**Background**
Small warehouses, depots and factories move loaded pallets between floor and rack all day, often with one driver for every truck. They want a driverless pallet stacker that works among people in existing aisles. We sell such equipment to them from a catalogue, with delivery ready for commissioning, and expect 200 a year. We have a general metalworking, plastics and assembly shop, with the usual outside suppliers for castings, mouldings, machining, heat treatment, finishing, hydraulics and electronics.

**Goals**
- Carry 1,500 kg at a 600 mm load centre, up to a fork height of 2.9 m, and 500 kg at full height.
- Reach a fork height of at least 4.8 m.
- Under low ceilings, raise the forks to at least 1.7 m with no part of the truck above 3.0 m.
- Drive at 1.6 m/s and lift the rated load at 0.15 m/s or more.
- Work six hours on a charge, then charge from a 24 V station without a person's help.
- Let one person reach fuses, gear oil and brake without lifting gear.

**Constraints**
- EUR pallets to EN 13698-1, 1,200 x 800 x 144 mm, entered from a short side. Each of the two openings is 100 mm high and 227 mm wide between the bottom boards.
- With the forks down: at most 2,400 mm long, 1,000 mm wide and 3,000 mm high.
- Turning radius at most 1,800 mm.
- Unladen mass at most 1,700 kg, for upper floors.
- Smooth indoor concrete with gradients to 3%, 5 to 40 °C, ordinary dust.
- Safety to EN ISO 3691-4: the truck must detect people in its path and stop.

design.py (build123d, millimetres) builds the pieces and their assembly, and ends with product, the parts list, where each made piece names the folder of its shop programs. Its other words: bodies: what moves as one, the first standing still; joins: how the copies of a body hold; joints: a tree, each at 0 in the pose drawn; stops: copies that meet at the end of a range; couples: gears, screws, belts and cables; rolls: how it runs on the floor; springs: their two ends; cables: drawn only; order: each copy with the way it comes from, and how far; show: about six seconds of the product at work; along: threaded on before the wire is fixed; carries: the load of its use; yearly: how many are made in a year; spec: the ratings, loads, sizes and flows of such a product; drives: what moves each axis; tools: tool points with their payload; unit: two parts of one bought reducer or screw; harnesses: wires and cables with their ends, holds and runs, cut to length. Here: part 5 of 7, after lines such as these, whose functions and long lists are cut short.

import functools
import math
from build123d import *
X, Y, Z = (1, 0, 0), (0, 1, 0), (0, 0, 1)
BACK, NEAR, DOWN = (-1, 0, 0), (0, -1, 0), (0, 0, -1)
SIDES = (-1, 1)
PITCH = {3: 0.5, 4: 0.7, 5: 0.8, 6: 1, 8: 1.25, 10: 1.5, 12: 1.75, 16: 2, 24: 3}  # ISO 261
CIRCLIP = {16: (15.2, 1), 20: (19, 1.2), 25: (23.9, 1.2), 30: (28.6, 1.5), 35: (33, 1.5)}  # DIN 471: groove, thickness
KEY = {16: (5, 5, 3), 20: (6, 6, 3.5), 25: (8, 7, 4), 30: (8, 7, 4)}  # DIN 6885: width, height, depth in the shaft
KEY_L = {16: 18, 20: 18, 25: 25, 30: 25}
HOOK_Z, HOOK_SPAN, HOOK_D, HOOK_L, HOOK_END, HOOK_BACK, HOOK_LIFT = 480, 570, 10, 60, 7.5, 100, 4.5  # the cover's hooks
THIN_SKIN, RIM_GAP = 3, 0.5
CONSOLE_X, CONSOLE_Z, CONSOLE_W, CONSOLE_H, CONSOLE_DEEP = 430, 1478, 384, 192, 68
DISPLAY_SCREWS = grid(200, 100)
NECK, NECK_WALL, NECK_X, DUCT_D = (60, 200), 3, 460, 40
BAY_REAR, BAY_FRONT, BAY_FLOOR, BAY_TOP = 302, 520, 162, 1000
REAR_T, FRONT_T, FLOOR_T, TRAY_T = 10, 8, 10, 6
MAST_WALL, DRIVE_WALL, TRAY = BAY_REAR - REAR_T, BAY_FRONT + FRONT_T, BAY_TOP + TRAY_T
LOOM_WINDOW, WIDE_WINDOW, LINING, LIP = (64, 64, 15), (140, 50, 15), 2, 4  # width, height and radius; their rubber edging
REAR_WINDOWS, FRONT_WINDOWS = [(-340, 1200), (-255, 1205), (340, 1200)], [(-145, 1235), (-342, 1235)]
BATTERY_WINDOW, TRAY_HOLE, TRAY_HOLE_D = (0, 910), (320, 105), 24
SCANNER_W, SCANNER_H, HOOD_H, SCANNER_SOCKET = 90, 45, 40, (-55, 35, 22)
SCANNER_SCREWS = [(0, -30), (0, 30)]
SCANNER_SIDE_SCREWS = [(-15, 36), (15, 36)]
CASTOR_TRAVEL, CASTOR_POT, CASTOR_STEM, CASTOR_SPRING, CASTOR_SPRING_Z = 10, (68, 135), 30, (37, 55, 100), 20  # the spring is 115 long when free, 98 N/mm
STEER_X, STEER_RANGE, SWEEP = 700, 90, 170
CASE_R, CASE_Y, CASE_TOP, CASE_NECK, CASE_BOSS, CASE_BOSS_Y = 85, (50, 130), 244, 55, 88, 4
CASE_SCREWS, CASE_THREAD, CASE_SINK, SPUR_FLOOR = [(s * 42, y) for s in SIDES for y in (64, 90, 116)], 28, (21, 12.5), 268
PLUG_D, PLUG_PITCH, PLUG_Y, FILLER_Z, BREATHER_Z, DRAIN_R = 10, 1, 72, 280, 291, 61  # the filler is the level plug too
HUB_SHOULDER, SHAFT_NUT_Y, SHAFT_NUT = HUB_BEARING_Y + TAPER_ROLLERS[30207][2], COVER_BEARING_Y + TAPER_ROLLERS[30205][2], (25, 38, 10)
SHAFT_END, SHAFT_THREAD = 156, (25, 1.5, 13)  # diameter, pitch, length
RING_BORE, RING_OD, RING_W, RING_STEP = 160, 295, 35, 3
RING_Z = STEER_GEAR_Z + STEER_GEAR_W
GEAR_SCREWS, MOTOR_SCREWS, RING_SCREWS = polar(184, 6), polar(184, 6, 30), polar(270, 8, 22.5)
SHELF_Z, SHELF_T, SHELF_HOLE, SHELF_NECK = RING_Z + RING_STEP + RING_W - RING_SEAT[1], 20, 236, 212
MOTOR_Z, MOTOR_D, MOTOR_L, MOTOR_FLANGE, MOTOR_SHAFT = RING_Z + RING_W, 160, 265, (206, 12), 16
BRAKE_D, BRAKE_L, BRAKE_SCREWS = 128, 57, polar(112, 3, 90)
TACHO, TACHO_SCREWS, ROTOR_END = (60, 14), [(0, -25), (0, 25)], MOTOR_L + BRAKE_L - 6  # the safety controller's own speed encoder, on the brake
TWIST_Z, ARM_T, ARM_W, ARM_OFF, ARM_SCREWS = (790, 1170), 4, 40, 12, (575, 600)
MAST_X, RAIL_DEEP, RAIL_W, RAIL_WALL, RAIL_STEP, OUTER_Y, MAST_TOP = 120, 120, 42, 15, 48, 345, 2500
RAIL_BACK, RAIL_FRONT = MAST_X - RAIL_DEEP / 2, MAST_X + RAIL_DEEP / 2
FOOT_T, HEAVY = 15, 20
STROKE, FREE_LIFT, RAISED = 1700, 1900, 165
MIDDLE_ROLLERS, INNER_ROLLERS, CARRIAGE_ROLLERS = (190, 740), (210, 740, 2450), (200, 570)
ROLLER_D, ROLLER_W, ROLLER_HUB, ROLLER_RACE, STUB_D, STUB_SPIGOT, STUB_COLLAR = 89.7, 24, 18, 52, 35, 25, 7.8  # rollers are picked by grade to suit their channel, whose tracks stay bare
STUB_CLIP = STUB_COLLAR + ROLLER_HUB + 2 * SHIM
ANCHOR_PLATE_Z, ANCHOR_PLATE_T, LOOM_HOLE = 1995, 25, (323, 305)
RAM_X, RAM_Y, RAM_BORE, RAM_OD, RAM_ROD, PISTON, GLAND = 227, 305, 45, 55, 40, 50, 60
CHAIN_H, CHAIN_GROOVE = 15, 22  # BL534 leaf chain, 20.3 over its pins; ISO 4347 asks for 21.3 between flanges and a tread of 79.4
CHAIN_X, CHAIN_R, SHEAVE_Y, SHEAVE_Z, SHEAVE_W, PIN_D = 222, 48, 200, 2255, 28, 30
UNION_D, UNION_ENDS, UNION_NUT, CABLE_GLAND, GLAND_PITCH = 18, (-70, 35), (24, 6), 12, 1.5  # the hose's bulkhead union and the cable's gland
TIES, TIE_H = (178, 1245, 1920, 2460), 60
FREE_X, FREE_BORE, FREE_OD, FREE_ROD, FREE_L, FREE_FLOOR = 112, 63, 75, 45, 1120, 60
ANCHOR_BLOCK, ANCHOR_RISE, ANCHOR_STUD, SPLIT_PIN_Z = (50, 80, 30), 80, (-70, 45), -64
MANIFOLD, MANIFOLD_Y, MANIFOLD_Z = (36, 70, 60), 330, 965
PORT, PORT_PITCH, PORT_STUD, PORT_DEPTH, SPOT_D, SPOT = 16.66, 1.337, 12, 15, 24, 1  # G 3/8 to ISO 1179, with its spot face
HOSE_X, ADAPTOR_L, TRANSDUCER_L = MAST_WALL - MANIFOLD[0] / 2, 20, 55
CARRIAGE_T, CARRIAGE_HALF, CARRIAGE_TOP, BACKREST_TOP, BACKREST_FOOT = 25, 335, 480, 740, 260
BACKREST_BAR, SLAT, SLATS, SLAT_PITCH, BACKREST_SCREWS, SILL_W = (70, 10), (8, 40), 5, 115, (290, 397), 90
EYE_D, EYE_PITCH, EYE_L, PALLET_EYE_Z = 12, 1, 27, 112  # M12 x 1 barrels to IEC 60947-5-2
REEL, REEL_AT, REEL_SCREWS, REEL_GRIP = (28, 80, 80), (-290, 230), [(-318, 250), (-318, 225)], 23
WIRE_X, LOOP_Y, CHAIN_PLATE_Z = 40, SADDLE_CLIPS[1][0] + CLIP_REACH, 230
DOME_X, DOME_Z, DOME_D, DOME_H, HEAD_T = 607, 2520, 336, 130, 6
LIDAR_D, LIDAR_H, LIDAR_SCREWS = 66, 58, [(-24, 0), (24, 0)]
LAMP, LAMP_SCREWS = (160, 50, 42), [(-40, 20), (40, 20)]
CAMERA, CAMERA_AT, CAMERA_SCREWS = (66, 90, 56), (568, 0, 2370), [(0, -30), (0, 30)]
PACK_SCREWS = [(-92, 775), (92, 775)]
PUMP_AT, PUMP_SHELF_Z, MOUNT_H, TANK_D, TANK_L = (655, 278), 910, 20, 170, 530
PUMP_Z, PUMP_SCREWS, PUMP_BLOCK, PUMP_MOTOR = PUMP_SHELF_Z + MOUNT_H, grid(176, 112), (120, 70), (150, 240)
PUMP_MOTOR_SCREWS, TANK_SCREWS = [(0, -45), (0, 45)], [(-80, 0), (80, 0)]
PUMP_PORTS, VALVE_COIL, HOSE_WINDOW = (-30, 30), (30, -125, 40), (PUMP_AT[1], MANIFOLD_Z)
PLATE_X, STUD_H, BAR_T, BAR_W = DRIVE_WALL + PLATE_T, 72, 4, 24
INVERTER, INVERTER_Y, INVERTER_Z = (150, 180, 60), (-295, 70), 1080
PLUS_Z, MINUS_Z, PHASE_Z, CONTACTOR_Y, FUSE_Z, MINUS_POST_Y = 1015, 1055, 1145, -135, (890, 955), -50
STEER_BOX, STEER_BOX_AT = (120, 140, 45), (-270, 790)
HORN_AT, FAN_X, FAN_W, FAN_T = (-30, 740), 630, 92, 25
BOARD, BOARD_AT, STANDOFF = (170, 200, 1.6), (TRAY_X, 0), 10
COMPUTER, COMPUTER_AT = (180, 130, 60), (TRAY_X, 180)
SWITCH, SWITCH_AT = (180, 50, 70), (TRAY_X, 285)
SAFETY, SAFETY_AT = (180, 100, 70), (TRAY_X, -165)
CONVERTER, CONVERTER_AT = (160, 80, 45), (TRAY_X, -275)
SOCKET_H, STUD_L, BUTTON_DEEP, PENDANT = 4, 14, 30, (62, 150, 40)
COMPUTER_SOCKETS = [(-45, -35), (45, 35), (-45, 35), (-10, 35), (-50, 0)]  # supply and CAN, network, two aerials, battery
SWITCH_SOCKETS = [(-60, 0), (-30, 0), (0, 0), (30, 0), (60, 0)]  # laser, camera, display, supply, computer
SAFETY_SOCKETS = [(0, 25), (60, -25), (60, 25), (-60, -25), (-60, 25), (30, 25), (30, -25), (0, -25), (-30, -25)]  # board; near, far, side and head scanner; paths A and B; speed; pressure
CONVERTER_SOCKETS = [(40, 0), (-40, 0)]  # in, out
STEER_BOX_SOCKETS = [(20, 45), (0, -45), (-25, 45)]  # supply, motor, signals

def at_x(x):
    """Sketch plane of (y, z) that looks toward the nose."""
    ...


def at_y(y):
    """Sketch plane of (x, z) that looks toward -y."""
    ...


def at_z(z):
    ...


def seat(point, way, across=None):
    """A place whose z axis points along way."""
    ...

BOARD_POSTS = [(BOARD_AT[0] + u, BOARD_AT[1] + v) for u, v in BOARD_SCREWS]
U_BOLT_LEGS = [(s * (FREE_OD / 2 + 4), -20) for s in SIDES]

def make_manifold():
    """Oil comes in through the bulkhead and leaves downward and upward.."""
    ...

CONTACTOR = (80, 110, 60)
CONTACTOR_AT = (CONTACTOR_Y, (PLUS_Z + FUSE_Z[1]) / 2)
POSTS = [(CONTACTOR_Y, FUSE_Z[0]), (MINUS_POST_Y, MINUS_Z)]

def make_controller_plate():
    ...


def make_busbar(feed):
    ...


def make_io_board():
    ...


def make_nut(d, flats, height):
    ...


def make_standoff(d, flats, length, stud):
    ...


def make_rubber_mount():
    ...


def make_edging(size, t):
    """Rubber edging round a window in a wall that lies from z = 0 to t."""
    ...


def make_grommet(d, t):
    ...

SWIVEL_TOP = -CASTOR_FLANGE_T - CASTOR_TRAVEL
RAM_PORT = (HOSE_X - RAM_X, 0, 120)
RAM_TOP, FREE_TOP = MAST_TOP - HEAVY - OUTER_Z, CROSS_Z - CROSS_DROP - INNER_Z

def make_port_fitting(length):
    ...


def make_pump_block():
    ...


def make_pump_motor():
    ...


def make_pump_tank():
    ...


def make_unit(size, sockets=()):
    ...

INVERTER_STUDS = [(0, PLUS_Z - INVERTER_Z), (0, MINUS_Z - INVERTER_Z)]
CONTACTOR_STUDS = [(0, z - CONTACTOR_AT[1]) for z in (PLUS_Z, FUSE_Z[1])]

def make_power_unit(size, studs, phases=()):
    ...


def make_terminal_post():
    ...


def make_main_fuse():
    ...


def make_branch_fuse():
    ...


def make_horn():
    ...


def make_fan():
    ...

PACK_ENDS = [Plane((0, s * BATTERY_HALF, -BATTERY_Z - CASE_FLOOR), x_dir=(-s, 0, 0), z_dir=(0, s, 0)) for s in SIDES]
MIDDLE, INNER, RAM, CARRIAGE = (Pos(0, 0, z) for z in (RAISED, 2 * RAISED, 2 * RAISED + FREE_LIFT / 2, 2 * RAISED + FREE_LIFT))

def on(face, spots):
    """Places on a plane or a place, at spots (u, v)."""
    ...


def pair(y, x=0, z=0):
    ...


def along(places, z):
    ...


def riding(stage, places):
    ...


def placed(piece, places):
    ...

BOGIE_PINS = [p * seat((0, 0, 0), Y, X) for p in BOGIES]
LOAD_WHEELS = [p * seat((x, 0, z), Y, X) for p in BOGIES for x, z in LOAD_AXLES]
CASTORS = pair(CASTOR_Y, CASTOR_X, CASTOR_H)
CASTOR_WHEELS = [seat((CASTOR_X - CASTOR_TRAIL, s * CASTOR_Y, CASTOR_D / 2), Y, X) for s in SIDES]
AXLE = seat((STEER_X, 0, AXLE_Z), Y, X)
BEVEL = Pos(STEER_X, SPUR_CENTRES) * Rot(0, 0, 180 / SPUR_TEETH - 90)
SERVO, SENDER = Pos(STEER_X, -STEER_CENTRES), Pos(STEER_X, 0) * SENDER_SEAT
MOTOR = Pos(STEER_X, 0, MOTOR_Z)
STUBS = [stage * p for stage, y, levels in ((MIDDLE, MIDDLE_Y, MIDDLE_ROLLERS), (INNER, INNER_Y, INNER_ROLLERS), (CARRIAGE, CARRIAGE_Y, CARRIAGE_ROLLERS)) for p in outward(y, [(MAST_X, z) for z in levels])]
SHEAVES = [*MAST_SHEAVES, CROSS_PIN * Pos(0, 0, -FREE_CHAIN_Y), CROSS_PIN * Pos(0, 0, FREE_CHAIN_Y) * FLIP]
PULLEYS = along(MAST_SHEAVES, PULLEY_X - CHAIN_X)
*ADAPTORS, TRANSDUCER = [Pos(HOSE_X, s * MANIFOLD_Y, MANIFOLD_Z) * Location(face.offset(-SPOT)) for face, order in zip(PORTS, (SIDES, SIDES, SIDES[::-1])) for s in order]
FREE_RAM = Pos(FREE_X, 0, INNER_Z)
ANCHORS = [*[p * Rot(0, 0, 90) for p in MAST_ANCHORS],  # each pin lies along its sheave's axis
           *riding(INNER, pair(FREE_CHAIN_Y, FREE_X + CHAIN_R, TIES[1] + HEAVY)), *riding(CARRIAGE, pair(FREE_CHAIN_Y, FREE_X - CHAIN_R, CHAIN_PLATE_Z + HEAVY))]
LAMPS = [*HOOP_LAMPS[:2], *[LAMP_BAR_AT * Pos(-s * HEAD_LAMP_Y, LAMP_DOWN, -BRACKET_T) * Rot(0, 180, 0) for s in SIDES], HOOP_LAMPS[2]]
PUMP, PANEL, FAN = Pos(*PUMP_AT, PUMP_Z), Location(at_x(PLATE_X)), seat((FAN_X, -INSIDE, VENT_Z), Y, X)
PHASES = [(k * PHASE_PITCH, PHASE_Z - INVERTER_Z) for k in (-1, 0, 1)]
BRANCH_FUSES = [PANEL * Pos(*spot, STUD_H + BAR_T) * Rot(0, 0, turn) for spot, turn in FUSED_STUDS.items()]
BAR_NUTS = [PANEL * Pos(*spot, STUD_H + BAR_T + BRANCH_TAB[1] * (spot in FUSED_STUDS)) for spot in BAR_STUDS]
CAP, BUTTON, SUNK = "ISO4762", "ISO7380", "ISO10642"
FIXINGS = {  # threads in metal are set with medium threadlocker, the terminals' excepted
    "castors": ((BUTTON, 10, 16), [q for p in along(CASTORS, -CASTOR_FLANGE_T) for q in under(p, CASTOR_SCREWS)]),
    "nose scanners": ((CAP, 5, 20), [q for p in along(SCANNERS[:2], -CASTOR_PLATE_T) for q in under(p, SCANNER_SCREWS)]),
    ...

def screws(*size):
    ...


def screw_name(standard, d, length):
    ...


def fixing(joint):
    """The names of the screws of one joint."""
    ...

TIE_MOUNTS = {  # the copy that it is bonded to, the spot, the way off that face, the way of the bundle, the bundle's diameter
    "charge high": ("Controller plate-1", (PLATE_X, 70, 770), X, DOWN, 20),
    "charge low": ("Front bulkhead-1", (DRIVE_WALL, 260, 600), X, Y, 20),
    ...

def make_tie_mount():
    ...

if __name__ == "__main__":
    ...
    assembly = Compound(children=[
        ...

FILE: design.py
        *placed(make_rubber_mount(), on(PUMP * Pos(0, 0, -MOUNT_H), PUMP_SCREWS)),  # Rubber mount
        PUMP * make_pump_block(),  # Valve block-1
        PUMP * make_pump_motor(),  # Pump motor-1
        PUMP * make_pump_tank(),  # Oil tank-1
        *placed(make_manifold(), pair(MANIFOLD_Y, HOSE_X, MANIFOLD_Z)),  # Manifold
        TRANSDUCER * make_port_fitting(TRANSDUCER_L),  # Pressure transducer-1
        *placed(make_port_fitting(ADAPTOR_L), ADAPTORS),  # Hose adaptor
        Pos(DRIVE_WALL, 0) * make_controller_plate(),  # Controller plate-1
        *placed(make_power_unit(INVERTER, INVERTER_STUDS, PHASES), on(PANEL, [(y, INVERTER_Z) for y in INVERTER_Y])),  # Inverter
        PANEL * Pos(CONTACTOR_AT) * make_power_unit(CONTACTOR, CONTACTOR_STUDS),  # Contactor-1
        *placed(make_terminal_post(), on(PANEL, POSTS)),  # Terminal post
        PANEL * Pos(CONTACTOR_Y, sum(FUSE_Z) / 2, STUD_H) * make_main_fuse(),  # Main fuse-1
        Pos(PLATE_X + STUD_H, 0, PLUS_Z) * make_busbar(CONTACTOR_Y),  # Plus bar-1
        Pos(PLATE_X + STUD_H, 0, MINUS_Z) * make_busbar(MINUS_POST_Y),  # Minus bar-1
        *placed(make_nut(8, 13, 6.8), [*BAR_NUTS, *riding(INNER * Pos(0, 0, TIES[1]), on(at_x(RAIL_FRONT + HEAVY), U_BOLT_LEGS))]),  # Nut M8
        PANEL * Pos(STEER_BOX_AT) * make_unit(STEER_BOX, STEER_BOX_SOCKETS),  # Steering controller-1
        BRANCH_FUSES[0] * make_branch_fuse(),  # Steering fuse-1
        BRANCH_FUSES[1] * make_branch_fuse(),  # Auxiliary fuse-1
        PANEL * Pos(HORN_AT) * make_horn(),  # Horn-1
        FAN * make_fan(),  # Fan-1
        Pos(*COMPUTER_AT, TRAY) * make_unit(COMPUTER, COMPUTER_SOCKETS),  # Computer-1
        Pos(*SWITCH_AT, TRAY) * make_unit(SWITCH, SWITCH_SOCKETS),  # Network switch-1
        Pos(*SAFETY_AT, TRAY) * make_unit(SAFETY, SAFETY_SOCKETS),  # Safety controller-1
        Pos(*CONVERTER_AT, TRAY) * make_unit(CONVERTER, CONVERTER_SOCKETS),  # Converter-1
        *placed(make_standoff(3, 5.5, STANDOFF, TRAY_T), on(at_z(TRAY), BOARD_POSTS)),  # Board standoff
        Pos(*BOARD_AT, TRAY + STANDOFF) * make_io_board(),  # IO board-1
        *placed(make_edging(LOOM_WINDOW, REAR_T), on(at_x(MAST_WALL), REAR_WINDOWS)),  # Rear edging
        *placed(make_edging(LOOM_WINDOW, FRONT_T), on(at_x(BAY_FRONT), FRONT_WINDOWS)),  # Front edging
        *placed(make_edging(WIDE_WINDOW, FRONT_T), on(at_x(BAY_FRONT), (BATTERY_WINDOW, HOSE_WINDOW))),  # Wide edging
        Pos(*TRAY_HOLE, BAY_TOP) * make_grommet(TRAY_HOLE_D, TRAY_T),  # Tray grommet-1
        Pos(*LOOM_HOLE, ANCHOR_PLATE_Z) * make_grommet(DUCT_D, ANCHOR_PLATE_T),  # Mast grommet-1
        *placed(make_tie_mount(), [seat(spot, off, way) for _, spot, off, way, _ in TIE_MOUNTS.values()]),  # Tie mount
        *screws("TAPPING", 4.2, 19),  # Tapping screw 4.2x19
        *screws(BUTTON, 4, 16),  # Button screw M4x16
        *screws(BUTTON, 4, 20),  # Button screw M4x20
        *screws(BUTTON, 5, 10),  # Button screw M5x10
        *screws(BUTTON, 6, 12),  # Button screw M6x12
        *screws(BUTTON, 6, 16),  # Button screw M6x16
        *screws(BUTTON, 6, 20),  # Button screw M6x20
        *screws(BUTTON, 8, 12),  # Button screw M8x12
        *screws(BUTTON, 8, 16),  # Button screw M8x16
        *screws(BUTTON, 10, 16),  # Button screw M10x16
        *screws(BUTTON, 10, 25),  # Button screw M10x25
        *screws(CAP, 3, 6),  # Cap screw M3x6
        *screws(CAP, 4, 10),  # Cap screw M4x10
        *screws(CAP, 4, 16),  # Cap screw M4x16
        *screws(CAP, 4, 20),  # Cap screw M4x20
        *screws(CAP, 5, 10),  # Cap screw M5x10
        *screws(CAP, 5, 12),  # Cap screw M5x12
        *screws(CAP, 5, 20),  # Cap screw M5x20
        *screws(CAP, 5, 30),  # Cap screw M5x30
        *screws(CAP, 5, 60),  # Cap screw M5x60
        *screws(CAP, 6, 12),  # Cap screw M6x12
        *screws(CAP, 6, 20),  # Cap screw M6x20
        *screws(CAP, 6, 70),  # Cap screw M6x70
        *screws(CAP, 8, 18),  # Cap screw M8x18
        *screws(CAP, 8, 20),  # Cap screw M8x20
        *screws(CAP, 8, 22),  # Cap screw M8x22
        *screws(CAP, 8, 25),  # Cap screw M8x25
        *screws(CAP, 8, 80),  # Cap screw M8x80
        *screws(CAP, 10, 18),  # Cap screw M10x18
        *screws(CAP, 10, 25),  # Cap screw M10x25
        *screws(CAP, 10, 30),  # Cap screw M10x30
        *screws(CAP, 10, 35),  # Cap screw M10x35
        *screws(CAP, 10, 40),  # Cap screw M10x40
        *screws(CAP, 10, 70),  # Cap screw M10x70
        *screws(CAP, 12, 25),  # Cap screw M12x25
        *screws(CAP, 12, 30),  # Cap screw M12x30
        *screws(CAP, 12, 40),  # Cap screw M12x40
        *screws(CAP, 16, 35),  # Cap screw M16x35
        *screws(SUNK, 4, 20),  # Sunk screw M4x20
        *screws(SUNK, 6, 16),  # Sunk screw M6x16
    ])


# ---------------------------------------------------------------- pieces

S355, S235 = "structural steel S355", "mild steel S235"
BLACK, WHITE, DARK, GREY = "#1c1c1e paint", "#f0f0f2 plastic", "#2c2d30 plastic", "#666b73 paint"


def made(material, finish, *names):
    return {name: {"folder": name.lower().replace(" ", "_"), "material": material, "finish": finish} for name in names}


def bought(name, finish, grams, *threads, material="steel"):
    return {"bought": name, "finish": finish, "material": material, "grams": grams, **({"threads": [t for some in threads for t in some]} if threads else {})}


def point(place, x=0, y=0, z=0):
    return [round(v, 3) for v in (place * Pos(x, y, z)).position]


def heading(place, way=Z):
    return [round(v, 4) for v in (place * Pos(way)).position - place.position]


def tapped(plane, spots, d, depth, male=False, pitch=None):
    return [{"male": male, "d": d, "pitch": pitch or PITCH[d], "from": point(p), "to": point(p, z=depth)} for p in on(plane, spots)]


def stud(d, z, length, pitch=None, spots=((0, 0),)):
    return tapped(at_z(z), spots, d, length, True, pitch)


def bearing(piece, name, inner, outer):
    return {f"{piece} inner": bought(name, "ground steel", inner), f"{piece} outer": bought(name, "ground steel", outer)}


SCANNER = "safety laser scanner, 275 degrees, 24 V 4 W"
CASTOR = "spring-loaded swivel castor 130 x 50 polyurethane, 600 kg, plate 135 x 110, 10 mm travel from 1.5 to 2.5 kN"
MAST_ROLLER = "sealed mast guide roller bearing 35 x 89.7 x 24"
BEVEL_SET = "spiral bevel reducer set 7:45, lapped pair"
SLEWING = "sealed crossed roller slewing bearing 160 x 295 x 38, static 173 kN"
TRACTION = "induction traction motor 24 V 3 kW, 3000 rpm, 9.5 N m, with shaft seal and sensor bearing encoder"
BRAKE = "spring-applied brake 16 N m, 24 V 30 W with varistor, bore 20"
STEERING = "servo motor 24 V 500 W with planetary gearbox 40:1"
ANGLE_ENCODER = "absolute multiturn encoder 58 mm, CANopen Safety, 24 V"
SPEED_ENCODER = "bearingless magnetic safety encoder, two independent channels, 24 V"
LIFT_RAM = "single-acting hydraulic lift cylinder 45/40 x 1700, 200 bar, with stop tube"
FREE_CYLINDER = "single-acting hydraulic free-lift cylinder 63/45 x 950, 200 bar, with feed pipe and burst valve"
TOUCH_PANEL = "touch panel 10 inch, powered over Ethernet, 8 W"
STOP, PUSH = "emergency stop button 22 mm, 2 NC", "push button 22 mm, 1 NO"
RED_LINE, BLUE_LINE = "LED line projector, red, 24 V 12 W", "LED warning projector, blue, 24 V 12 W"
PIECES = {
    **made(S355, BLACK, "Base plate", "Near flank", "Far flank", "Mast cheek", "Rear bulkhead", "Front bulkhead", "Battery floor", "Electronics tray", "Drive shelf", "Castor plate", "Apron", "Pump shelf",
           "Bumper stay", "Deck tab", "Mast sill", "Leg", "Leg gusset", "Leg cheek", "Toe", "Lock lug", "Lock plate", "Bogie plate", "Outer foot", "Outer rail", "Mast lug", "Anchor plate", "Middle foot", "Middle rail", "Roller ramp", "Middle head", "Sheave hanger",
           "Inner foot", "Inner rail", "Foot tie", "Saddle tie", "Inner tie", "Top tie", "Carriage stop", "Anchor block", "Cylinder saddle", "Crosshead", "Steering dog", "Carriage plate", "Carriage cheek", "Chain plate", "Fork top", "Fork nose"),
    **made("structural steel S690", BLACK, "Fork bar"),
    **made(S235, BLACK, "Bay lid", "Scanner guard", "Guard shelf", "Charger box", "Charger end", "Bumper", "Bumper lid", "Near hanger", "Far hanger", "Console backing", "Console stand", "Console neck",
           "Motor arm", "Cable boom", "Middle hoop", "Top hoop", "Cylinder strap", "Fork conduit", "Backrest side", "Backrest sill", "Backrest top", "Backrest slat", "Post flange", "Head post", "Head plate",
           "Scanner cheek", "Lamp bar", "Camera saddle", "Camera arm", "Nose bracket", "Lidar pedestal", "Lamp bracket", "Battery bottom", "Battery wall"),
    **made(S235, GREY, "Battery panel"),
    **made(S355, "steel", "Roller stub", "Sheave pin"),
    **made(S355, "blackened steel", "Case cover"),
    **made("steel C45", "blackened steel", "Bogie pin", "Load axle", "Chain sheave", "Crosshead pin", "Steering gear"),
    **made("alloy steel 42CrMo4", "steel", "Wheel shaft", "Spur wheel", "Motor pinion", "Steering pinion"),
    **made("cast iron", "dark grey paint", "Gear case"),
    **made("aluminium 6061-T6", "aluminium", "Spur case", "Manifold", "Controller plate"),
    **made("copper", "copper", "Contact plate", "Plus bar", "Minus bar"),
    **made("acetal (POM)", "black plastic", "Contact block", "Battery skid", "Cable pulley", "Hose pulley", "Encoder pinion"),
    **made("ABS", WHITE, "Nose cover", "Hatch", "Near cheek", "Far cheek"),
    **made("ABS", DARK, "Deck", "Deck cap", "Console shell", "Hatch strap"),
    **made("ABS", "#4a4b50 plastic", "Dome"),
    **made("PETG", "#2c2d30 paint", "Fin"),
    **made("acrylic", "#ff6a4a plastic", "Light guide"),
    **made("FR4", "green", "IO board"),
    **{screw_name(*size): {"bought": f"{size[0]} {'M' * (size[0] != 'TAPPING')}{size[1]}x{size[2]}"} for size, _ in FIXINGS.values()},
    **{f"Circlip {d}": bought(f"shaft circlip DIN 471 {d} x {t}, groove {root} x {t + 0.1:.1f}", "blackened steel", round(d * d / 250), material="spring steel") for d, (root, t) in CIRCLIP.items()},
    **{f"Key {w}": bought(f"parallel key DIN 6885 A {w} x {h} x {KEY_L[d]}, 42CrMo4", "steel", round(w * h * KEY_L[d] / 137)) for d, (w, h, _) in KEY.items()},
    "Set screw M4x8": {"bought": "ISO4026 M4x8"},
    "Nut M8": {"bought": "ISO4032 M8"},
    "Nut M16": {"bought": "ISO4032 M16"},
    "Washer M10": {"bought": "ISO7089 M10"},
    "Hatch magnet": {"bought": "MAGNET 20x3"},
    "Load bearing inner": {"bought": "BEARING 6204"},
    "Load bearing outer": {"bought": "BEARING 6204"},
    **bearing("Cover bearing", "tapered roller bearing, cup and cone, 30205, 25 x 52 x 16.25", 100, 50),
    **bearing("Hub bearing", "tapered roller bearing, cup and cone, 30207, 35 x 72 x 18.25", 214, 106),
    **bearing("Bevel bearing", "double-row angular ball bearing 25 x 52 x 42", 108, 252),
    **bearing("Sheave bearing", "cylindrical roller bearing NUP 2206 C3, 30 x 62 x 20", 81, 189),
    "Axle spacer": bought("spacer ring 20 x 28 x 4", "zinc steel", 9),
    "Contact sleeve": bought("busbar spacer 8.4 x 18 x 12", "copper", 21, material="copper"),
    "Sheave spacer": bought("spacer ring 30 x 38 x 5", "zinc steel", 16),
    "Roller shim": bought("pack of shim rings DIN 988 35 x 45, 1 mm in all", "steel", 5),
    "Crown shim": bought("pack of shim rings DIN 988 30 x 42, 1 mm in all", "steel", 5),
    "Pinion shim": bought("pack of shim rings DIN 988 42 x 52, 1 mm in all", "steel", 6),
    "Preload shim": bought("pack of shim rings DIN 988 25 x 35, 1.25 mm in all", "steel", 5),
    "Shaft nut": bought("self-locking slotted bearing nut M25 x 1.5", "zinc steel", 45, tapped(Plane.XY, [(0, 0)], SHAFT_THREAD[0], SHAFT_NUT[2], pitch=SHAFT_THREAD[1])),
    "Dowel": bought("hardened dowel pin 8 m6 x 20, steel, ISO 8734", "ground steel", 8),
    "Keeper pin": bought("slotted spring pin ISO 8752 8 x 50, heavy duty", "blackened steel", 12, material="spring steel"),
    "Split pin": {**bought("DIN 94 cotter 4 x 25, its legs spread after fitting", "zinc steel", 3, material="mild steel"), "set": True},
    "Oil plug": bought("screw plug DIN 908 M10 x 1 with seal", "zinc steel", 7, stud(PLUG_D, 0, -8, PLUG_PITCH)),
    "Breather": bought("gearbox breather M10 x 1 with oil trap", "brass", 14, stud(PLUG_D, 0, -8, PLUG_PITCH), material="brass"),
    "Hatch striker": bought("self-adhesive steel disc 18 x 1 for magnets", "zinc steel", 2),
    "Cable clip": bought("cushioned steel cable clip DIN 3016, 6 mm, M5", "zinc steel", 5),
    "Cable gland": bought("brass cable gland M12 x 1.5, cable 3 to 6.5 mm, IP68", "nickel", 15, stud(CABLE_GLAND, 0, -6, GLAND_PITCH), material="brass"),
    "Shaft seal": bought("shaft seal DIN 3760 42 x 72 x 8", "black rubber", 30, material="rubber NBR"),
    "End cap": bought("bearing end cap 52 x 6", "black rubber", 20, material="rubber NBR"),
    "Hook pin": bought("shoulder screw 10 x 60, M8", "blackened steel", 50, stud(8, 0, -HOOK_END)),
    "Console standoff": bought("hexagon standoff M5 x 65, male and female", "zinc steel", 26, stud(5, 0, -10), tapped(at_z(CONSOLE_DEEP - THIN_SKIN), [(0, 0)], 5, -12)),
    "Board standoff": bought("hexagon standoff M3 x 10, male and female", "brass", 2, stud(3, 0, -TRAY_T), tapped(at_z(STANDOFF), [(0, 0)], 3, -7), material="brass"),
    "U bolt": bought("U-bolt M8 for 75 mm tube", "zinc steel", 125, tapped(at_x(RAIL_FRONT + HEAVY + 10 - FREE_X), [(y, 0) for y, _ in U_BOLT_LEGS], 8, -25, True)),
    "Chain anchor": bought("leaf chain anchor bolt M16 for BL534, with pin", "blackened steel", 290, stud(16, ANCHOR_STUD[0], ANCHOR_STUD[1] - ANCHOR_STUD[0])),
    "Rubber mount": bought("rubber-metal mount 30 x 20, M8", "black rubber", 40, stud(8, 0, -10), tapped(at_z(MOUNT_H), [(0, 0)], 8, -12)),
    "Rear edging": bought(f"rubber grommet edging for a {REAR_T} mm plate", "black rubber", 12, material="rubber NBR"),
    "Front edging": bought(f"rubber grommet edging for an {FRONT_T} mm plate", "black rubber", 11, material="rubber NBR"),
    "Wide edging": bought(f"rubber grommet edging for an {FRONT_T} mm plate, long", "black rubber", 17, material="rubber NBR"),
    "Tray grommet": bought(f"rubber grommet for a {TRAY_HOLE_D} mm hole", "black rubber", 3, material="rubber NBR"),
    "Mast grommet": bought(f"rubber grommet for a {DUCT_D} mm hole", "black rubber", 12, material="rubber NBR"),
    "Wire eye": bought("draw-wire end fitting M6", "red paint", 8, stud(6, 0, 9)),
    "Mast roller": bought(MAST_ROLLER, "blackened steel", 690),
    "Roller ring": bought(MAST_ROLLER, "ground steel", 160),
    "Load wheel": bought("load wheel 85 x 70, polyurethane on steel, seats for 6204", "#3a3226 plastic", 1100),
    "Drive wheel": bought("drive wheel 230 x 90, polyurethane on iron, 1500 kg", "#3a3226 plastic", 9500),
    "Castor top": bought(CASTOR, "blackened steel", 1950),
    "Castor stem": bought(CASTOR, "steel", 1100),
    "Castor spring": bought(CASTOR, "blackened steel", 650, material="spring steel"),
    "Castor fork": bought(CASTOR, "blackened steel", 1000),

    "Castor wheel": bought(CASTOR, "#3a3226 plastic", 2000),
    "Bevel pinion": bought(BEVEL_SET, "steel", 560),
    "Crown wheel": bought(BEVEL_SET, "steel", 1600),
    "Slewing inner": bought(SLEWING, "ground steel", 5200, tapped(Plane.XY, GEAR_SCREWS + MOTOR_SCREWS, 10, RING_W)),
    "Slewing outer": bought(SLEWING, "ground steel", 6800, tapped(at_z(RING_STEP), RING_SCREWS, 10, RING_W)),
    "Traction stator": bought(TRACTION, "dark grey paint", 21000, tapped(at_z(MOTOR_L), BRAKE_SCREWS, 6, -16), tapped(at_x(-MOTOR_D / 2 - 4), [(0, z - MOTOR_Z) for z in ARM_SCREWS], 6, 12)),
    "Traction rotor": bought(TRACTION, "steel", 8500, tapped(at_z(ROTOR_END), [(0, 0)], 6, -12)),
    "Brake body": bought(BRAKE, "zinc steel", 3200, tapped(at_z(BRAKE_L), TACHO_SCREWS, 4, -10)),
    "Brake disc": bought(BRAKE, "blackened steel", 260),
    "Speed encoder": bought(SPEED_ENCODER, "yellow plastic", 70, material="PA6"),
    "Speed magnet": bought(SPEED_ENCODER, "steel", 8, stud(6, 0, -9)),
    "Steering motor": bought(STEERING, "black paint", 5200),
    "Steering output": bought(STEERING, "steel", 750),
    "Angle encoder": bought(ANGLE_ENCODER, "aluminium", 350, material="aluminium"),
    "Encoder shaft": bought(ANGLE_ENCODER, "steel", 90),
    "Lift barrel": bought(LIFT_RAM, BLACK, 14000, tapped(Plane.XY, [(0, 0)], 12, 22), tapped(at_x(8), [(0, RAM_PORT[2] - 35)], PORT, RAM_OD / 2 - 8, pitch=PORT_PITCH)),
    "Lift rod": bought(LIFT_RAM, "chrome", 22500, tapped(at_z(RAM_TOP), [(0, 0)], 12, -26)),
    "Burst valve": bought("banjo elbow G 3/8 with hose-burst valve", "zinc steel", 160, tapped(at_x(RAM_OD / 2), [(0, RAM_PORT[2] - 35)], PORT, -PORT_STUD, True, PORT_PITCH)),
    "Pressure transducer": bought("two-channel safety pressure transducer 250 bar, 24 V, 4 to 20 mA, G 3/8, M12 socket", "stainless steel", 120, stud(PORT, 0, -PORT_STUD, PORT_PITCH)),
    "Hose union": bought("long hydraulic bulkhead union 12L, M18 x 1.5", "zinc steel", 150, stud(UNION_D, UNION_ENDS[0], UNION_ENDS[1] - UNION_ENDS[0], 1.5)),
    "Union nut": bought("bulkhead lock nut M18 x 1.5, ISO 8434-1", "zinc steel", 12, tapped(Plane.XY, [(0, 0)], UNION_D, UNION_NUT[1], pitch=1.5)),
    "Hose adaptor": bought("straight hydraulic stud coupling G 3/8 to 12L, ISO 8434-1", "zinc steel", 45, stud(PORT, 0, -PORT_STUD, PORT_PITCH)),
    "Free barrel": bought(FREE_CYLINDER, BLACK, 14500),
    "Free rod": bought(FREE_CYLINDER, "chrome", 16000, stud(24, FREE_TOP, 28)),
    "Valve block": bought("hydraulic gear pump 19 l/min, 160 bar, on its block with check valve, 150 bar relief valve, proportional lowering valve, test point and filler breather", "aluminium", 6000, material="aluminium"),
    "Pump motor": bought("induction pump motor 24 V 4.5 kW, S3 15%", "dark grey paint", 22000, tapped(at_z(PUMP_BLOCK[1]), PUMP_MOTOR_SCREWS, 8, 16)),
    "Oil tank": bought("hydraulic tank 11 l with seal and threaded inserts, filled", "white plastic", 10000, tapped(Plane.XY, TANK_SCREWS, 5, -14), material="HDPE"),
    "Battery pack": bought("LiFePO4 battery pack 25.6 V 280 Ah with BMS protection, fuse, thermistors, main switch, charge contactor and CAN", "black paint", 98000, *[tapped(face, PACK_SCREWS, 6, -10) for face in PACK_ENDS]),
    "Battery plug": bought("two-pole battery plug SB350, 350 A, contacts for 70 mm2", "red plastic", 350, material="PC"),
    "Inverter": bought("AC motor controller 24 V 350 A, CAN, safe torque off", "black plastic", 2300, stud(8, STUD_H, STUD_L, spots=INVERTER_STUDS), material="aluminium"),
    "Contactor": bought("main contactor 24 V 400 A with mirror contact, coil 13 W with varistor", "grey plastic", 1200, stud(8, STUD_H, STUD_L, spots=CONTACTOR_STUDS)),
    "Terminal post": bought("insulated terminal post M8", "red plastic", 90, stud(8, 0, -9.5), stud(8, STUD_H, STUD_L)),
    "Main fuse": bought("strip fuse 48 V 300 A", "white plastic", 45, material="copper"),
    "Steering controller": bought("steering servo controller 24 V 50 A, CAN, safe torque off", "black plastic", 900, material="aluminium"),
    "Steering fuse": bought("stud-mounted blade fuse holder M8 with fuse 32 V 20 A", "black plastic", 25, material="PA6"),
    "Auxiliary fuse": bought("stud-mounted blade fuse holder M8 with fuse 32 V 15 A", "black plastic", 25, material="PA6"),
    "Horn": bought("horn 24 V 20 W", "zinc steel", 220, stud(8, 0, -9.5)),
    "Fan": bought("axial fan 92 x 25 with flange, 24 V 3 W", "black plastic", 110, material="PBT-GF30"),
    "Computer": bought("vehicle computer with Wi-Fi and CAN, 24 V 25 W", "aluminium", 1400, material="aluminium"),
    "Network switch": bought("Ethernet switch with PoE, 24 V 35 W", "blue paint", 500, material="aluminium"),
    "Safety controller": bought("safety controller with two monitored relay paths, encoder and analogue inputs and fused scanner ports, 24 V 6 W", "yellow plastic", 700, material="PC"),
    "Converter": bought("isolated DC converter 24 V to 24 V 300 W", "aluminium", 800, material="aluminium"),
    "Scanner housing": bought(SCANNER, "#f2c200 paint", 500, tapped(Plane.XY, SCANNER_SCREWS, 5, 12), *[tapped(at_y(s * SCANNER_W / 2), SCANNER_SIDE_SCREWS, 5, s * 10) for s in SIDES], material="aluminium"),
    "Scanner hood": bought(SCANNER, "black plastic", 170, material="PC"),
    "Navigation laser": bought("navigation laser 360 degrees, powered over Ethernet, 8 W", "#8a1420 plastic", 300, tapped(Plane.XY, LIDAR_SCREWS, 4, 9), material="aluminium"),
    "Camera": bought("3D camera, powered over Ethernet, 8 W", "black paint", 550, tapped(Plane.XY, CAMERA_SCREWS, 5, -10), material="aluminium"),
    "Aerial": bought("Wi-Fi aerial, dual band, M10 base", "grey plastic", 30, stud(10, 0, -HEAD_T), material="brass"),
    "Line projector": bought(RED_LINE, "black paint", 520, tapped(Plane.XY, LAMP_SCREWS, 6, 12), material="aluminium"),
    "Red lens": bought(RED_LINE, "#ff2038 plastic", 70, material="PC"),
    "Warning lamp": bought(BLUE_LINE, "black paint", 520, tapped(Plane.XY, LAMP_SCREWS, 6, 12), material="aluminium"),
    "Blue lens": bought(BLUE_LINE, "#9a9cff plastic", 70, material="PC"),
    "Light strip": {**bought("self-adhesive addressable RGB LED strip 8 mm, 24 V 3 W, with lead", "white plastic", 12, material="silicone"), "flexible": True},
    "Display": bought(TOUCH_PANEL, "black plastic", 1100, tapped(Plane.XY, DISPLAY_SCREWS, 5, 10), material="aluminium"),
    "Display glass": bought(TOUCH_PANEL, "#1d4a5c plastic", 110, material="glass"),
    "Stop button": bought(STOP, "yellow plastic", 42, stud(22, 0, -14, 1.5), material="PA6"),
    "Stop head": bought(STOP, "red plastic", 14, material="PA6"),
    "Push button": bought(PUSH, "black plastic", 28, stud(22, 0, -14, 1.5), material="PA6"),
    "Reset cap": bought(PUSH, "blue plastic", 2, material="PA6"),
    "Start cap": bought(PUSH, "green plastic", 2, material="PA6"),
    "Blanking plug": bought("blanking plug 22 mm", "grey plastic", 8, stud(22, 0, -14, 1.5), material="PA6"),
    "Button ring": bought("panel fixing ring M22 x 1.5", "grey plastic", 3, tapped(Plane.XY, [(0, 0)], 22, 6, pitch=1.5), material="PA6"),
    "Pendant": bought("radio hand pendant with magnet back", "black plastic", 300, material="ABS"),
    "Charge link": bought("charger pilot module, CAN, 24 V 1 W", "#3f9d7a plastic", 260, material="PA6"),
    "Height encoder": bought("draw-wire encoder 6 m with built-in tilt sensor, CANopen Safety, 24 V", "black plastic", 350, material="aluminium"),
    "Junction box": bought("sensor junction box, M12", "aluminium", 380, material="aluminium"),
    "Photocell": bought("diffuse photocell M12 x 1, 24 V, with M8 socket", "nickel", 20, stud(EYE_D, 0, EYE_L - 4, EYE_PITCH), material="brass"),
    "Pallet": {**bought("EUR pallet 1200 x 800", "pine", 24000, material="pine"), "prop": True},
    "Tie mount": bought("bonded cable tie mount 19 x 19", "black plastic", 1, material="PA6"),
}


def some(piece, *numbers):
    return [f"{piece}-{k}" for k in numbers]


def one(*pieces):
    return [f"{piece}-1" for piece in pieces]


def two(*pieces):
    return [f"{piece}-{k}" for piece in pieces for k in (1, 2)]


def each(piece, first, last):
    return some(piece, *range(first, last + 1))


def stubs(first, last):
    return [c for piece in ("Roller stub", "Roller ring", "Circlip 35") for c in each(piece, first, last)] + each("Roller shim", 2 * first - 1, 2 * last)


def anchors(first, last):
    return [*each("Chain anchor", first, last), *each("Split pin", first, last), *each("Nut M16", first, last), *each("Nut M16", first + len(ANCHORS), last + len(ANCHORS))]


def mounted_on(*pieces):
    """The tie mounts of these pieces, each with the way off its face."""
    return {f"Tie mount-{k}": off for k, (copy, _, off, *_) in enumerate(TIE_MOUNTS.values(), 1) if copy.rsplit("-", 1)[0] in pieces}


# ---------------------------------------------------------------- bodies and joints

SIDE_NAMES = {1: "near", 2: "far"}
BODIES = {
    "chassis": one("Base plate"),
    "drive unit": [*one("Gear case", "Case cover", "Shaft seal", "Hub bearing outer", "Cover bearing outer", "End cap", "Bevel bearing outer", "Spur case", "Steering gear", "Slewing inner", "Traction stator", "Brake body", "Motor arm"),
                   *one("Breather", "Speed encoder", "Steering dog"), *two("Pinion shim", "Oil plug"), *each("Dowel", 1, 3), *each("Washer M10", 1, len(CASE_SCREWS)),
                   *[s for joint in ("case cover", "gear case", "steering gear", "motor", "dog", "spur case", "brake", "speed encoder", "motor arm") for s in fixing(joint)]],
    "drive wheel": [*one("Wheel shaft", "Drive wheel", "Crown wheel", "Hub bearing inner", "Cover bearing inner", "Crown shim", "Preload shim", "Shaft nut"), *some("Key 8", 2, 3), *fixing("wheel")],
    "bevel shaft": one("Bevel pinion", "Bevel bearing inner", "Spur wheel", "Key 8", "Circlip 25"),
    "traction rotor": [*one("Traction rotor", "Motor pinion", "Brake disc", "Speed magnet", "Key 5", "Circlip 16"), "Key 6-2"],
    "steering pinion": [*one("Steering output", "Steering pinion", "Key 6"), "Circlip 20-5"],
    "encoder pinion": one("Encoder shaft", "Encoder pinion", "Set screw M4x8"),
    "middle stage": [*one("Middle foot", "Middle head", "Sheave hanger"), *two("Middle rail", "Roller ramp", "Sheave pin", "Keeper pin", "Sheave bearing inner", "Lift rod"), *each("Circlip 30", 1, 4), *fixing("rods"),
                     *stubs(1, 4)],
    "inner stage": [*one("Inner foot", "Foot tie", "Saddle tie", "Inner tie", "Top tie", "Cylinder saddle", "Free barrel", "U bolt"), *two("Inner rail", "Carriage stop", "Anchor block"), *anchors(3, 6),
                    *some("Nut M8", 9, 10), *fixing("anchor blocks"), *fixing("free cylinder"), *fixing("carriage stops"), *each("Cable clip", 1, 4), *fixing("clips")[:4], *stubs(5, 10)],
    "crosshead": [*one("Free rod", "Crosshead", "Crosshead pin"), *some("Sheave bearing inner", 3, 4), *two("Sheave spacer"), *some("Circlip 30", 5, 6)],
    "carriage": [*one("Carriage plate", "Chain plate", "Backrest sill", "Backrest top", "Junction box", "Wire eye", "Pallet"), *two("Carriage cheek", "Fork top", "Fork nose", "Fork conduit", "Backrest side"),
                 *each("Fork bar", 1, 4), *each("Photocell", 1, 3), *each("Backrest slat", 1, SLATS), *anchors(7, 8), "Cable clip-5", fixing("clips")[4], *fixing("backrest"), *fixing("junction"), *mounted_on("Carriage plate"),
                 *stubs(11, 14)],
    **{f"roller {k}": [f"Mast roller-{k}"] for k in range(1, len(STUBS) + 1)},
    **{f"sheave {k}": [f"Chain sheave-{k}", f"Sheave bearing outer-{k}"] for k in range(1, 5)},
    **{f"pulley {k}": [copy] for k, copy in enumerate(one("Cable pulley", "Hose pulley"), 1)},
    **{f"{side} castor stem": [f"Castor stem-{k}"] for k, side in SIDE_NAMES.items()},
    **{f"{side} castor": [f"Castor fork-{k}"] for k, side in SIDE_NAMES.items()},
    **{f"{side} castor wheel": [f"Castor wheel-{k}"] for k, side in SIDE_NAMES.items()},
    **{f"{side} bogie": [*each("Bogie plate", 2 * k - 1, 2 * k), *each("Load axle", 2 * k - 1, 2 * k), *each("Load bearing inner", 4 * k - 3, 4 * k), *each("Axle spacer", 4 * k - 3, 4 * k)] for k, side in SIDE_NAMES.items()},
    **{f"load wheel {k}": [f"Load wheel-{k}", *each("Load bearing outer", 2 * k - 1, 2 * k)] for k in range(1, 5)},
}


def hinge(body, parent, place, name=None, **more):
    return {"name": name or body, "type": "hinge", "on": parent, "moves": body, "at": point(place), "axis": heading(place), **more}


def lift(name, body, parent, place, low, high):
    return {"name": name, "type": "slide", "on": parent, "moves": body, "at": point(place), "axis": Z, "range": [low, high]}


JOINTS = [
    hinge("drive unit", "chassis", Pos(STEER_X, 0, RING_Z + RING_W / 2), "steer", range=[-STEER_RANGE, STEER_RANGE]),
    hinge("drive wheel", "drive unit", AXLE, "traction"),
    hinge("bevel shaft", "drive unit", BEVEL * Pos(0, 0, CASE_TOP)),
    hinge("traction rotor", "drive unit", MOTOR),
    hinge("steering pinion", "chassis", SERVO * Pos(0, 0, SHELF_Z)),
    hinge("encoder pinion", "chassis", SENDER * Pos(0, 0, SHELF_Z)),
    lift("mast", "middle stage", "chassis", MIDDLE * Pos(MAST_X, 0, MIDDLE_ROLLERS[0]), -RAISED, STROKE - RAISED),
    lift("inner mast", "inner stage", "middle stage", INNER * Pos(MAST_X, 0, INNER_ROLLERS[0]), -RAISED, STROKE - RAISED),
    lift("forks", "carriage", "inner stage", CARRIAGE * Pos(MAST_X, 0, CARRIAGE_ROLLERS[0]), -FREE_LIFT, 0),
    lift("free ram", "crosshead", "inner stage", RAM * FREE_RAM, -FREE_LIFT / 2, 0),
    *[hinge(f"roller {k}", next(body for body in BODIES if f"Roller stub-{k}" in BODIES[body]), place) for k, place in enumerate(along(STUBS, (STUB_COLLAR + STUB_CLIP) / 2), 1)],
    *[hinge(f"sheave {k}", "middle stage" if k < 3 else "crosshead", place) for k, place in enumerate(SHEAVES, 1)],
    *[hinge(f"pulley {k}", "middle stage", place) for k, place in enumerate(PULLEYS, 1)],
    # the castors give way on their springs, so that the drive wheel keeps its load on an uneven floor
    *[lift(f"{side} castor travel", f"{side} castor stem", "chassis", CASTORS[k - 1], 0, CASTOR_TRAVEL) for k, side in SIDE_NAMES.items()],
    *[hinge(f"{side} castor", f"{side} castor stem", CASTORS[k - 1] * Pos(0, 0, SWIVEL_TOP - 8)) for k, side in SIDE_NAMES.items()],
    *[hinge(f"{side} castor wheel", f"{side} castor", CASTOR_WHEELS[k - 1]) for k, side in SIDE_NAMES.items()],
    # the floor rocks the bogies and ends their swing; they have no stop, and the range is what a floor asks
    *[hinge(f"{side} bogie", "chassis", BOGIE_PINS[k - 1], range=[-4, 4], holds_by="load") for k, side in SIDE_NAMES.items()],
    *[hinge(f"load wheel {k}", f"{SIDE_NAMES[(k + 1) // 2]} bogie", place) for k, place in enumerate(LOAD_WHEELS, 1)],
]


def joined(how, first, *others):
    return [[first, other, how] for other in others]


JOINS = [
    # MAG fillet welds
    *joined("weld", "Base plate-1", *one("Rear bulkhead", "Front bulkhead", "Near flank", "Far flank", "Apron"), *two("Mast cheek", "Leg")),
    *joined("weld", "Rear bulkhead-1", *one("Battery floor", "Electronics tray", "Mast sill"), *two("Mast cheek", "Leg"), *each("Deck tab", 3, 5)),
    *joined("weld", "Front bulkhead-1", *one("Battery floor", "Electronics tray", "Drive shelf", "Pump shelf", "Near flank", "Far flank"), *two("Castor plate")),
    *joined("weld", "Near flank-1", *one("Mast cheek", "Drive shelf", "Castor plate", "Deck tab", "Lock lug")),
    *joined("weld", "Far flank-1", "Mast cheek-2", "Castor plate-2", "Deck tab-2", "Lock lug-2", *one("Drive shelf", "Pump shelf", "Charger box")),
    *joined("weld", "Mast sill-1", *two("Leg", "Mast cheek")),
    *[j for gusset in each("Leg gusset", 1, 4) for j in joined("weld", gusset, *one("Base plate", "Rear bulkhead", "Front bulkhead"))],
    *joined("weld", "Apron-1", "Bumper stay-1", *two("Castor plate")),
    *joined("weld", "Charger box-1", *two("Charger end")),
    *joined("weld", "Scanner guard-1", *one("Mast cheek", "Guard shelf")),
    *joined("weld", "Guard shelf-1", "Mast cheek-1"),
    *joined("weld", "Bay lid-1", "Console backing-1"),
    *joined("weld", "Inner foot-1", "Foot tie-1"),
    *joined("weld", "Bumper-1", *two("Bumper lid")),
    *joined("weld", "Console stand-1", "Console neck-1"),
    *joined("weld", "Battery bottom-1", *two("Battery wall", "Battery panel")),
    *joined("weld", "Sheave hanger-1", "Middle head-1", *two("Sheave pin")),
    *joined("weld", "Saddle tie-1", "Cylinder saddle-1"),
    *joined("weld", "Carriage plate-1", "Chain plate-1", *two("Carriage cheek", "Fork top"), *each("Fork bar", 1, 4)),
    *[j for bar in one("Backrest sill", "Backrest top") for j in joined("weld", bar, *two("Backrest side"), *each("Backrest slat", 1, SLATS))],
    *joined("weld", "Drive shelf-1", "Deck tab-6"),
    *joined("weld", "Camera saddle-1", "Camera arm-1"),
    *joined("weld", "Head post-1", *one("Post flange", "Head plate")),
    *joined("weld", "Head plate-1", "Lamp bar-1", *two("Scanner cheek")),
    *[j for k in (1, 2) for j in (
        *joined("weld", f"Leg-{k}", *each("Leg cheek", 2 * k - 1, 2 * k), *each("Leg gusset", 2 * k - 1, 2 * k)),
        *joined("weld", f"Toe-{k}", *each("Leg cheek", 2 * k - 1, 2 * k)),
        *joined("weld", f"Lock lug-{k}", f"Mast cheek-{k}"),
        *joined("weld", f"Battery panel-{k}", *two("Battery wall")),
        *joined("weld", f"Outer rail-{k}", *one("Outer foot", "Middle hoop", "Top hoop"), f"Mast lug-{k}", f"Anchor plate-{k}"),
        *joined("weld", f"Anchor plate-{k}", "Middle hoop-1"),
        *joined("weld", f"Middle rail-{k}", *one("Middle foot", "Middle head"), f"Roller ramp-{k}", *each("Roller stub", 2 * k - 1, 2 * k)),
        *joined("weld", f"Inner rail-{k}", *one("Inner foot", "Foot tie", "Saddle tie", "Inner tie", "Top tie"), *each("Roller stub", 3 * k + 2, 3 * k + 4)),
        *joined("weld", f"Carriage cheek-{k}", *each("Roller stub", 2 * k + 9, 2 * k + 10)),
        *joined("weld", f"Fork top-{k}", f"Fork nose-{k}", f"Fork conduit-{k}", *each("Fork bar", 2 * k - 1, 2 * k)))],
    # bearing seats and pressed axles
    *[j for k in range(1, 5) for j in (
        *joined("press", f"Load wheel-{k}", *each("Load bearing outer", 2 * k - 1, 2 * k)),
        *joined("press", f"Load axle-{k}", *each("Load bearing inner", 2 * k - 1, 2 * k), *each("Bogie plate", k + k % 2 - 1, k + k % 2)),
        *joined("press", f"Chain sheave-{k}", f"Sheave bearing outer-{k}"))],
    *joined("press", "Gear case-1", *one("Hub bearing outer", "Shaft seal", "Bevel bearing outer", "Dowel")),
    *joined("press", "Steering gear-1", *some("Dowel", 2, 3)),
    *joined("press", "Sheave hanger-1", *two("Keeper pin")),
    *joined("press", "Case cover-1", *one("Cover bearing outer", "End cap")),
    *joined("press", "Wheel shaft-1", *one("Hub bearing inner", "Cover bearing inner")),
    *joined("press", "Bevel pinion-1", "Bevel bearing inner-1"),
    # circlips in their grooves
    *joined("snap", "Traction rotor-1", "Circlip 16-1"),
    *joined("snap", "Steering output-1", "Circlip 20-5"),
    *joined("snap", "Bevel pinion-1", "Circlip 25-1"),
    *joined("snap", "Crosshead pin-1", *some("Circlip 30", 5, 6)),
    *[j for k in (1, 2) for j in (*joined("snap", f"Bogie pin-{k}", *some("Circlip 20", 2 * k - 1, 2 * k)), *joined("snap", f"Sheave pin-{k}", *some("Circlip 30", k, k + 2)))],
    *[[f"Roller stub-{k}", f"Circlip 35-{k}", "snap"] for k in range(1, len(STUBS) + 1)],
    # rubber on the edges that cables and hoses pass
    *joined("snap", "Rear bulkhead-1", *each("Rear edging", 1, 3)),
    *joined("snap", "Front bulkhead-1", *two("Front edging", "Wide edging")),
    *joined("snap", "Electronics tray-1", "Tray grommet-1"),
    *joined("snap", "Anchor plate-2", "Mast grommet-1"),
    # the cheeks lie on acrylic foam tape, whose thickness is left out
    *joined("glue", "Near flank-1", "Near cheek-1"),
    *joined("glue", "Far flank-1", "Far cheek-1"),
    # methacrylate glue
    *joined("glue", "Nose cover-1", *one("Near hanger", "Far hanger", "Nose bracket"), *two("Hatch strap")),
    *joined("glue", "Hatch-1", *two("Hatch striker")),
    *[[f"Hatch strap-{k}", f"Hatch magnet-{k}", "glue"] for k in (1, 2)],
    *joined("glue", "Deck-1", "Deck cap-1"),
    *[j for k in (1, 2) for j in joined("glue", f"Fin-{k}", f"Light guide-{k}", f"Light strip-{k}")],
    *[[row[0], f"Tie mount-{k}", "glue"] for k, row in enumerate(TIE_MOUNTS.values(), 1)],
    *joined("glue", "Display-1", "Display glass-1"),  # bonded by its maker
    # what lifts or pulls off; the battery is shut in by the bulkheads and the lock plates
    *joined("rests", "Pallet-1", *two("Fork top")),
    *joined("press", "Battery pack-1", "Battery plug-1"),
    *[[f"Hatch striker-{k}", f"Hatch magnet-{k}", "magnet"] for k in (1, 2)],
    *joined("rests", "Battery bottom-1", *two("Battery skid")),
    *joined("magnet", "Pendant-1", "Console stand-1"),
]


def leaf_chain(fixed, start, over, sheave, moving, end):
    """A BL534 leaf chain, from one anchor over a sheave to the other."""
    a, b, hub = Vector(point(start, z=ANCHOR_RISE)), Vector(point(end, z=ANCHOR_RISE)), sheave.position
    across = Vector(b.X - a.X, b.Y - a.Y).normalized()
    arc = [[over, hub - across * CHAIN_R, Z], [over, hub + Vector(Z) * CHAIN_R, across], [over, hub + across * CHAIN_R, DOWN]]
    return {"d": CHAIN_H, "finish": "blackened steel", "through": [[fixed, a, Z], *arc, [moving, b, DOWN]]}


CHAINS = [
    *[leaf_chain("chassis", ANCHORS[k], "middle stage", SHEAVES[k], "inner stage", ANCHORS[k + 2]) for k in (0, 1)],
    *[leaf_chain("inner stage", ANCHORS[k + 4], "crosshead", SHEAVES[k + 2], "carriage", ANCHORS[k + 6]) for k in (0, 1)],
    {"d": 1.5, "finish": "steel", "through": [["chassis", [WIRE_X, REEL_AT[0], REEL_AT[1] + REEL[2] / 2 + 15], Z], ["carriage", point(CARRIAGE, WIRE_X, REEL_AT[0], CARRIAGE_TOP - 24), Z]]},
]

# ---------------------------------------------------------------- order of assembly


def put(copies, way=None, travel=100):
    return {"put": [copies] if isinstance(copies, str) else copies, **({"from": way, "travel": travel} if way else {})}


def sides(copies, travel=100, inward=False):
    """The first half of the copies comes from the near side, the rest from the far side."""
    half = len(copies) // 2
    return [put(copies[:half], Y if inward else NEAR, travel), put(copies[half:], NEAR if inward else Y, travel)]


def group(name, way, travel, *steps):
    return [{"group": name, "steps": list(steps)}, put(f"@{name}", way, travel)]


def mounts(*pieces, travel=12):
    return [put(copy, off, travel) for copy, off in mounted_on(*pieces).items()]


def rings(name, k=1):
    return [f"{name} inner-{k}", f"{name} outer-{k}"]


def rollers(first, last):
    shims = each("Roller shim", 2 * first - 1, 2 * last)
    return [*sides(shims[::2]), *sides([f"{ring}-{k}" for k in range(first, last + 1) for ring in ("Mast roller", "Roller ring")]), *sides(shims[1::2]), *sides(each("Circlip 35", first, last))]


def sheave(k, way, travel):
    return group(f"sheave {k}", way, travel, put(f"Chain sheave-{k}"), put(rings("Sheave bearing", k), heading(SHEAVES[k - 1], DOWN)))


def bogie(k):
    wheels = [step for n in (2 * k - 1, 2 * k) for step in group(
        f"load wheel {n}", Y, 120, put(f"Load wheel-{n}"), put(rings("Load bearing", 2 * n - 1), NEAR), put(rings("Load bearing", 2 * n), Y), put(f"Load axle-{n}", Y, 120), *sides(each("Axle spacer", 2 * n - 1, 2 * n)))]
    return [*group(f"bogie {k}", Z, 120, put(f"Bogie plate-{2 * k - 1}"), *wheels, put(f"Bogie plate-{2 * k}", Y)), put(f"Bogie pin-{k}", NEAR if k == 1 else Y, 400), *sides(each("Circlip 20", 2 * k - 1, 2 * k), 40)]


def anchor(k):
    way_in = [[0, 0, 110], [300, 0, 0]] if k <= 2 else [[0, 0, 75]]
    return [{"group": f"anchor {k}", "steps": [put(f"Chain anchor-{k}"), put(f"Nut M16-{k}", DOWN)]}, {"put": [f"@anchor {k}"], "path": way_in},
            put(f"Nut M16-{k + len(ANCHORS)}", DOWN, 55), put(f"Split pin-{k}", heading(ANCHORS[k - 1], BACK), 25)]


def hoop_lamp(k, copies, bracket, way):
    face = heading(LAMPS[k - 1], DOWN)
    return group(f"lamp {k}", way, 200, put(copies), put(f"Lamp bracket-{bracket}", face), put(fixing("lamps")[2 * k - 2 : 2 * k], face))


CHASSIS_STEPS = [
    put("Base plate-1"), put(two("Leg"), Z), put(one("Rear bulkhead", "Front bulkhead", "Apron"), Z), put("Bumper stay-1", X), put(each("Leg gusset", 1, 4), Z, 1300), put(one("Battery floor", "Electronics tray"), Y, 900),
    *sides(two("Castor plate"), 400), put(one("Drive shelf", "Pump shelf"), X, 500), put("Mast sill-1", BACK, 1000),
    *sides(two("Mast cheek")), *sides(one("Near flank", "Far flank")), *sides(two("Lock lug")), put(each("Deck tab", 1, 6), Z),
    put(each("Leg cheek", 1, 4), Z), put(two("Toe"), BACK), *sides(fixing("earth")),
    *group("guard", NEAR, 200, put("Scanner guard-1"), put("Guard shelf-1", Z, 200)),
    *group("charger box", Y, 100, put("Charger box-1"), put(two("Charger end"), NEAR)),
    put(each("Rear edging", 1, 3), BACK, 30), put(two("Front edging", "Wide edging"), X, 30), put("Tray grommet-1", Z, 30),
    *mounts("Front bulkhead", "Rear bulkhead", "Near flank", "Far flank", "Drive shelf", "Mast cheek", travel=100),
]
DRIVE_STEPS = [
    put("Gear case-1"), put(rings("Hub bearing"), NEAR), put("Shaft seal-1", NEAR), put(one("Pinion shim", "Dowel"), Z),
    *group("bevel shaft", Z, 150, put("Bevel pinion-1"), put(rings("Bevel bearing"), Z), put("Key 8-1", heading(BEVEL, X), 40)), put("Pinion shim-2", Z),
    put("Wheel shaft-1", NEAR, 200), put("Crown shim-1", Y), *[{"put": [key], "path": [[x, 0, 0], [0, 100, 0]]} for key, x in (("Key 8-2", 10), ("Key 8-3", -10))], put("Crown wheel-1", Y), put("Preload shim-1", Y),
    put("Case cover-1", Y), put([*fixing("case cover"), "Oil plug-2"], Y), put(rings("Cover bearing"), Y), put("Shaft nut-1", Y), put("End cap-1", Y),
    put("Spur case-1", Z), put(each("Washer M10", 1, len(CASE_SCREWS)), Z), put(fixing("gear case"), Z), put("Spur wheel-1", Z), put("Circlip 25-1", Z), put("Oil plug-1", X), put("Breather-1", BACK),
    *group("motor", Z, 100, put(one("Slewing inner", "Slewing outer")), put(one("Traction stator", "Traction rotor"), Z, 150), put("Steering dog-1", X), put(fixing("motor") + fixing("dog"), Z, 320),
           put("Steering gear-1", DOWN), put(fixing("steering gear") + some("Dowel", 2, 3), DOWN), put(["Key 5-1", "Key 6-2"], Y, 200), put("Motor pinion-1", DOWN), put("Circlip 16-1", DOWN),
           put(one("Brake body", "Brake disc"), Z), put(fixing("brake"), Z), put(one("Speed encoder", "Speed magnet"), Z), put(fixing("speed encoder"), Z), put("Motor arm-1", BACK, 200), put(fixing("motor arm"), BACK)),
    put(fixing("spur case"), DOWN, 300), put("Drive wheel-1", NEAR, 250), put(fixing("wheel"), NEAR, 200),
]
MIDDLE_STEPS = [
    put("Middle foot-1"), put(two("Middle rail"), Z), put(two("Roller ramp"), Z), put("Middle head-1", X), put("Sheave hanger-1", X, 150), put(two("Sheave pin"), BACK, 300), *sides(each("Roller stub", 1, 4)), *rollers(1, 4),
    *sheave(1, BACK, 300), *sheave(2, BACK, 300), put(two("Circlip 30"), BACK, 300), put(one("Cable pulley", "Hose pulley"), X), put(some("Circlip 30", 3, 4), X),
]
INNER_STEPS = [
    put("Inner foot-1"), put(two("Inner rail"), Z), put(one("Foot tie", "Saddle tie", "Inner tie", "Top tie"), X), put("Cylinder saddle-1", BACK, 200), *sides(each("Roller stub", 5, 10)), *rollers(5, 10),
]
CARRIAGE_STEPS = [
    put("Carriage plate-1"), put([*two("Carriage cheek"), "Chain plate-1"], X), *sides(each("Roller stub", 11, 14), 200),
    *[step for k in (1, 2) for step in group(f"fork {k}", BACK, 100, put(f"Fork top-{k}"), put(each("Fork bar", 2 * k - 1, 2 * k), DOWN), put(f"Fork nose-{k}", DOWN), put(f"Fork conduit-{k}", DOWN))],
    *group("backrest", Z, 300, put("Backrest sill-1"), put(each("Backrest slat", 1, SLATS), Z), put("Backrest top-1", Z), *sides(two("Backrest side"))), *sides(fixing("backrest")), *rollers(11, 14),
    put(each("Photocell", 1, 3), X, 60), {"put": ["Junction box-1"], "path": [[0, 0, 140], [250, 0, 0]]}, {"put": fixing("junction"), "path": [[0, 0, 160], [250, 0, 0]]},
    put("Wire eye-1", DOWN), *mounts("Carriage plate"), put("Cable clip-5", X), put(fixing("clips")[4], X),
]
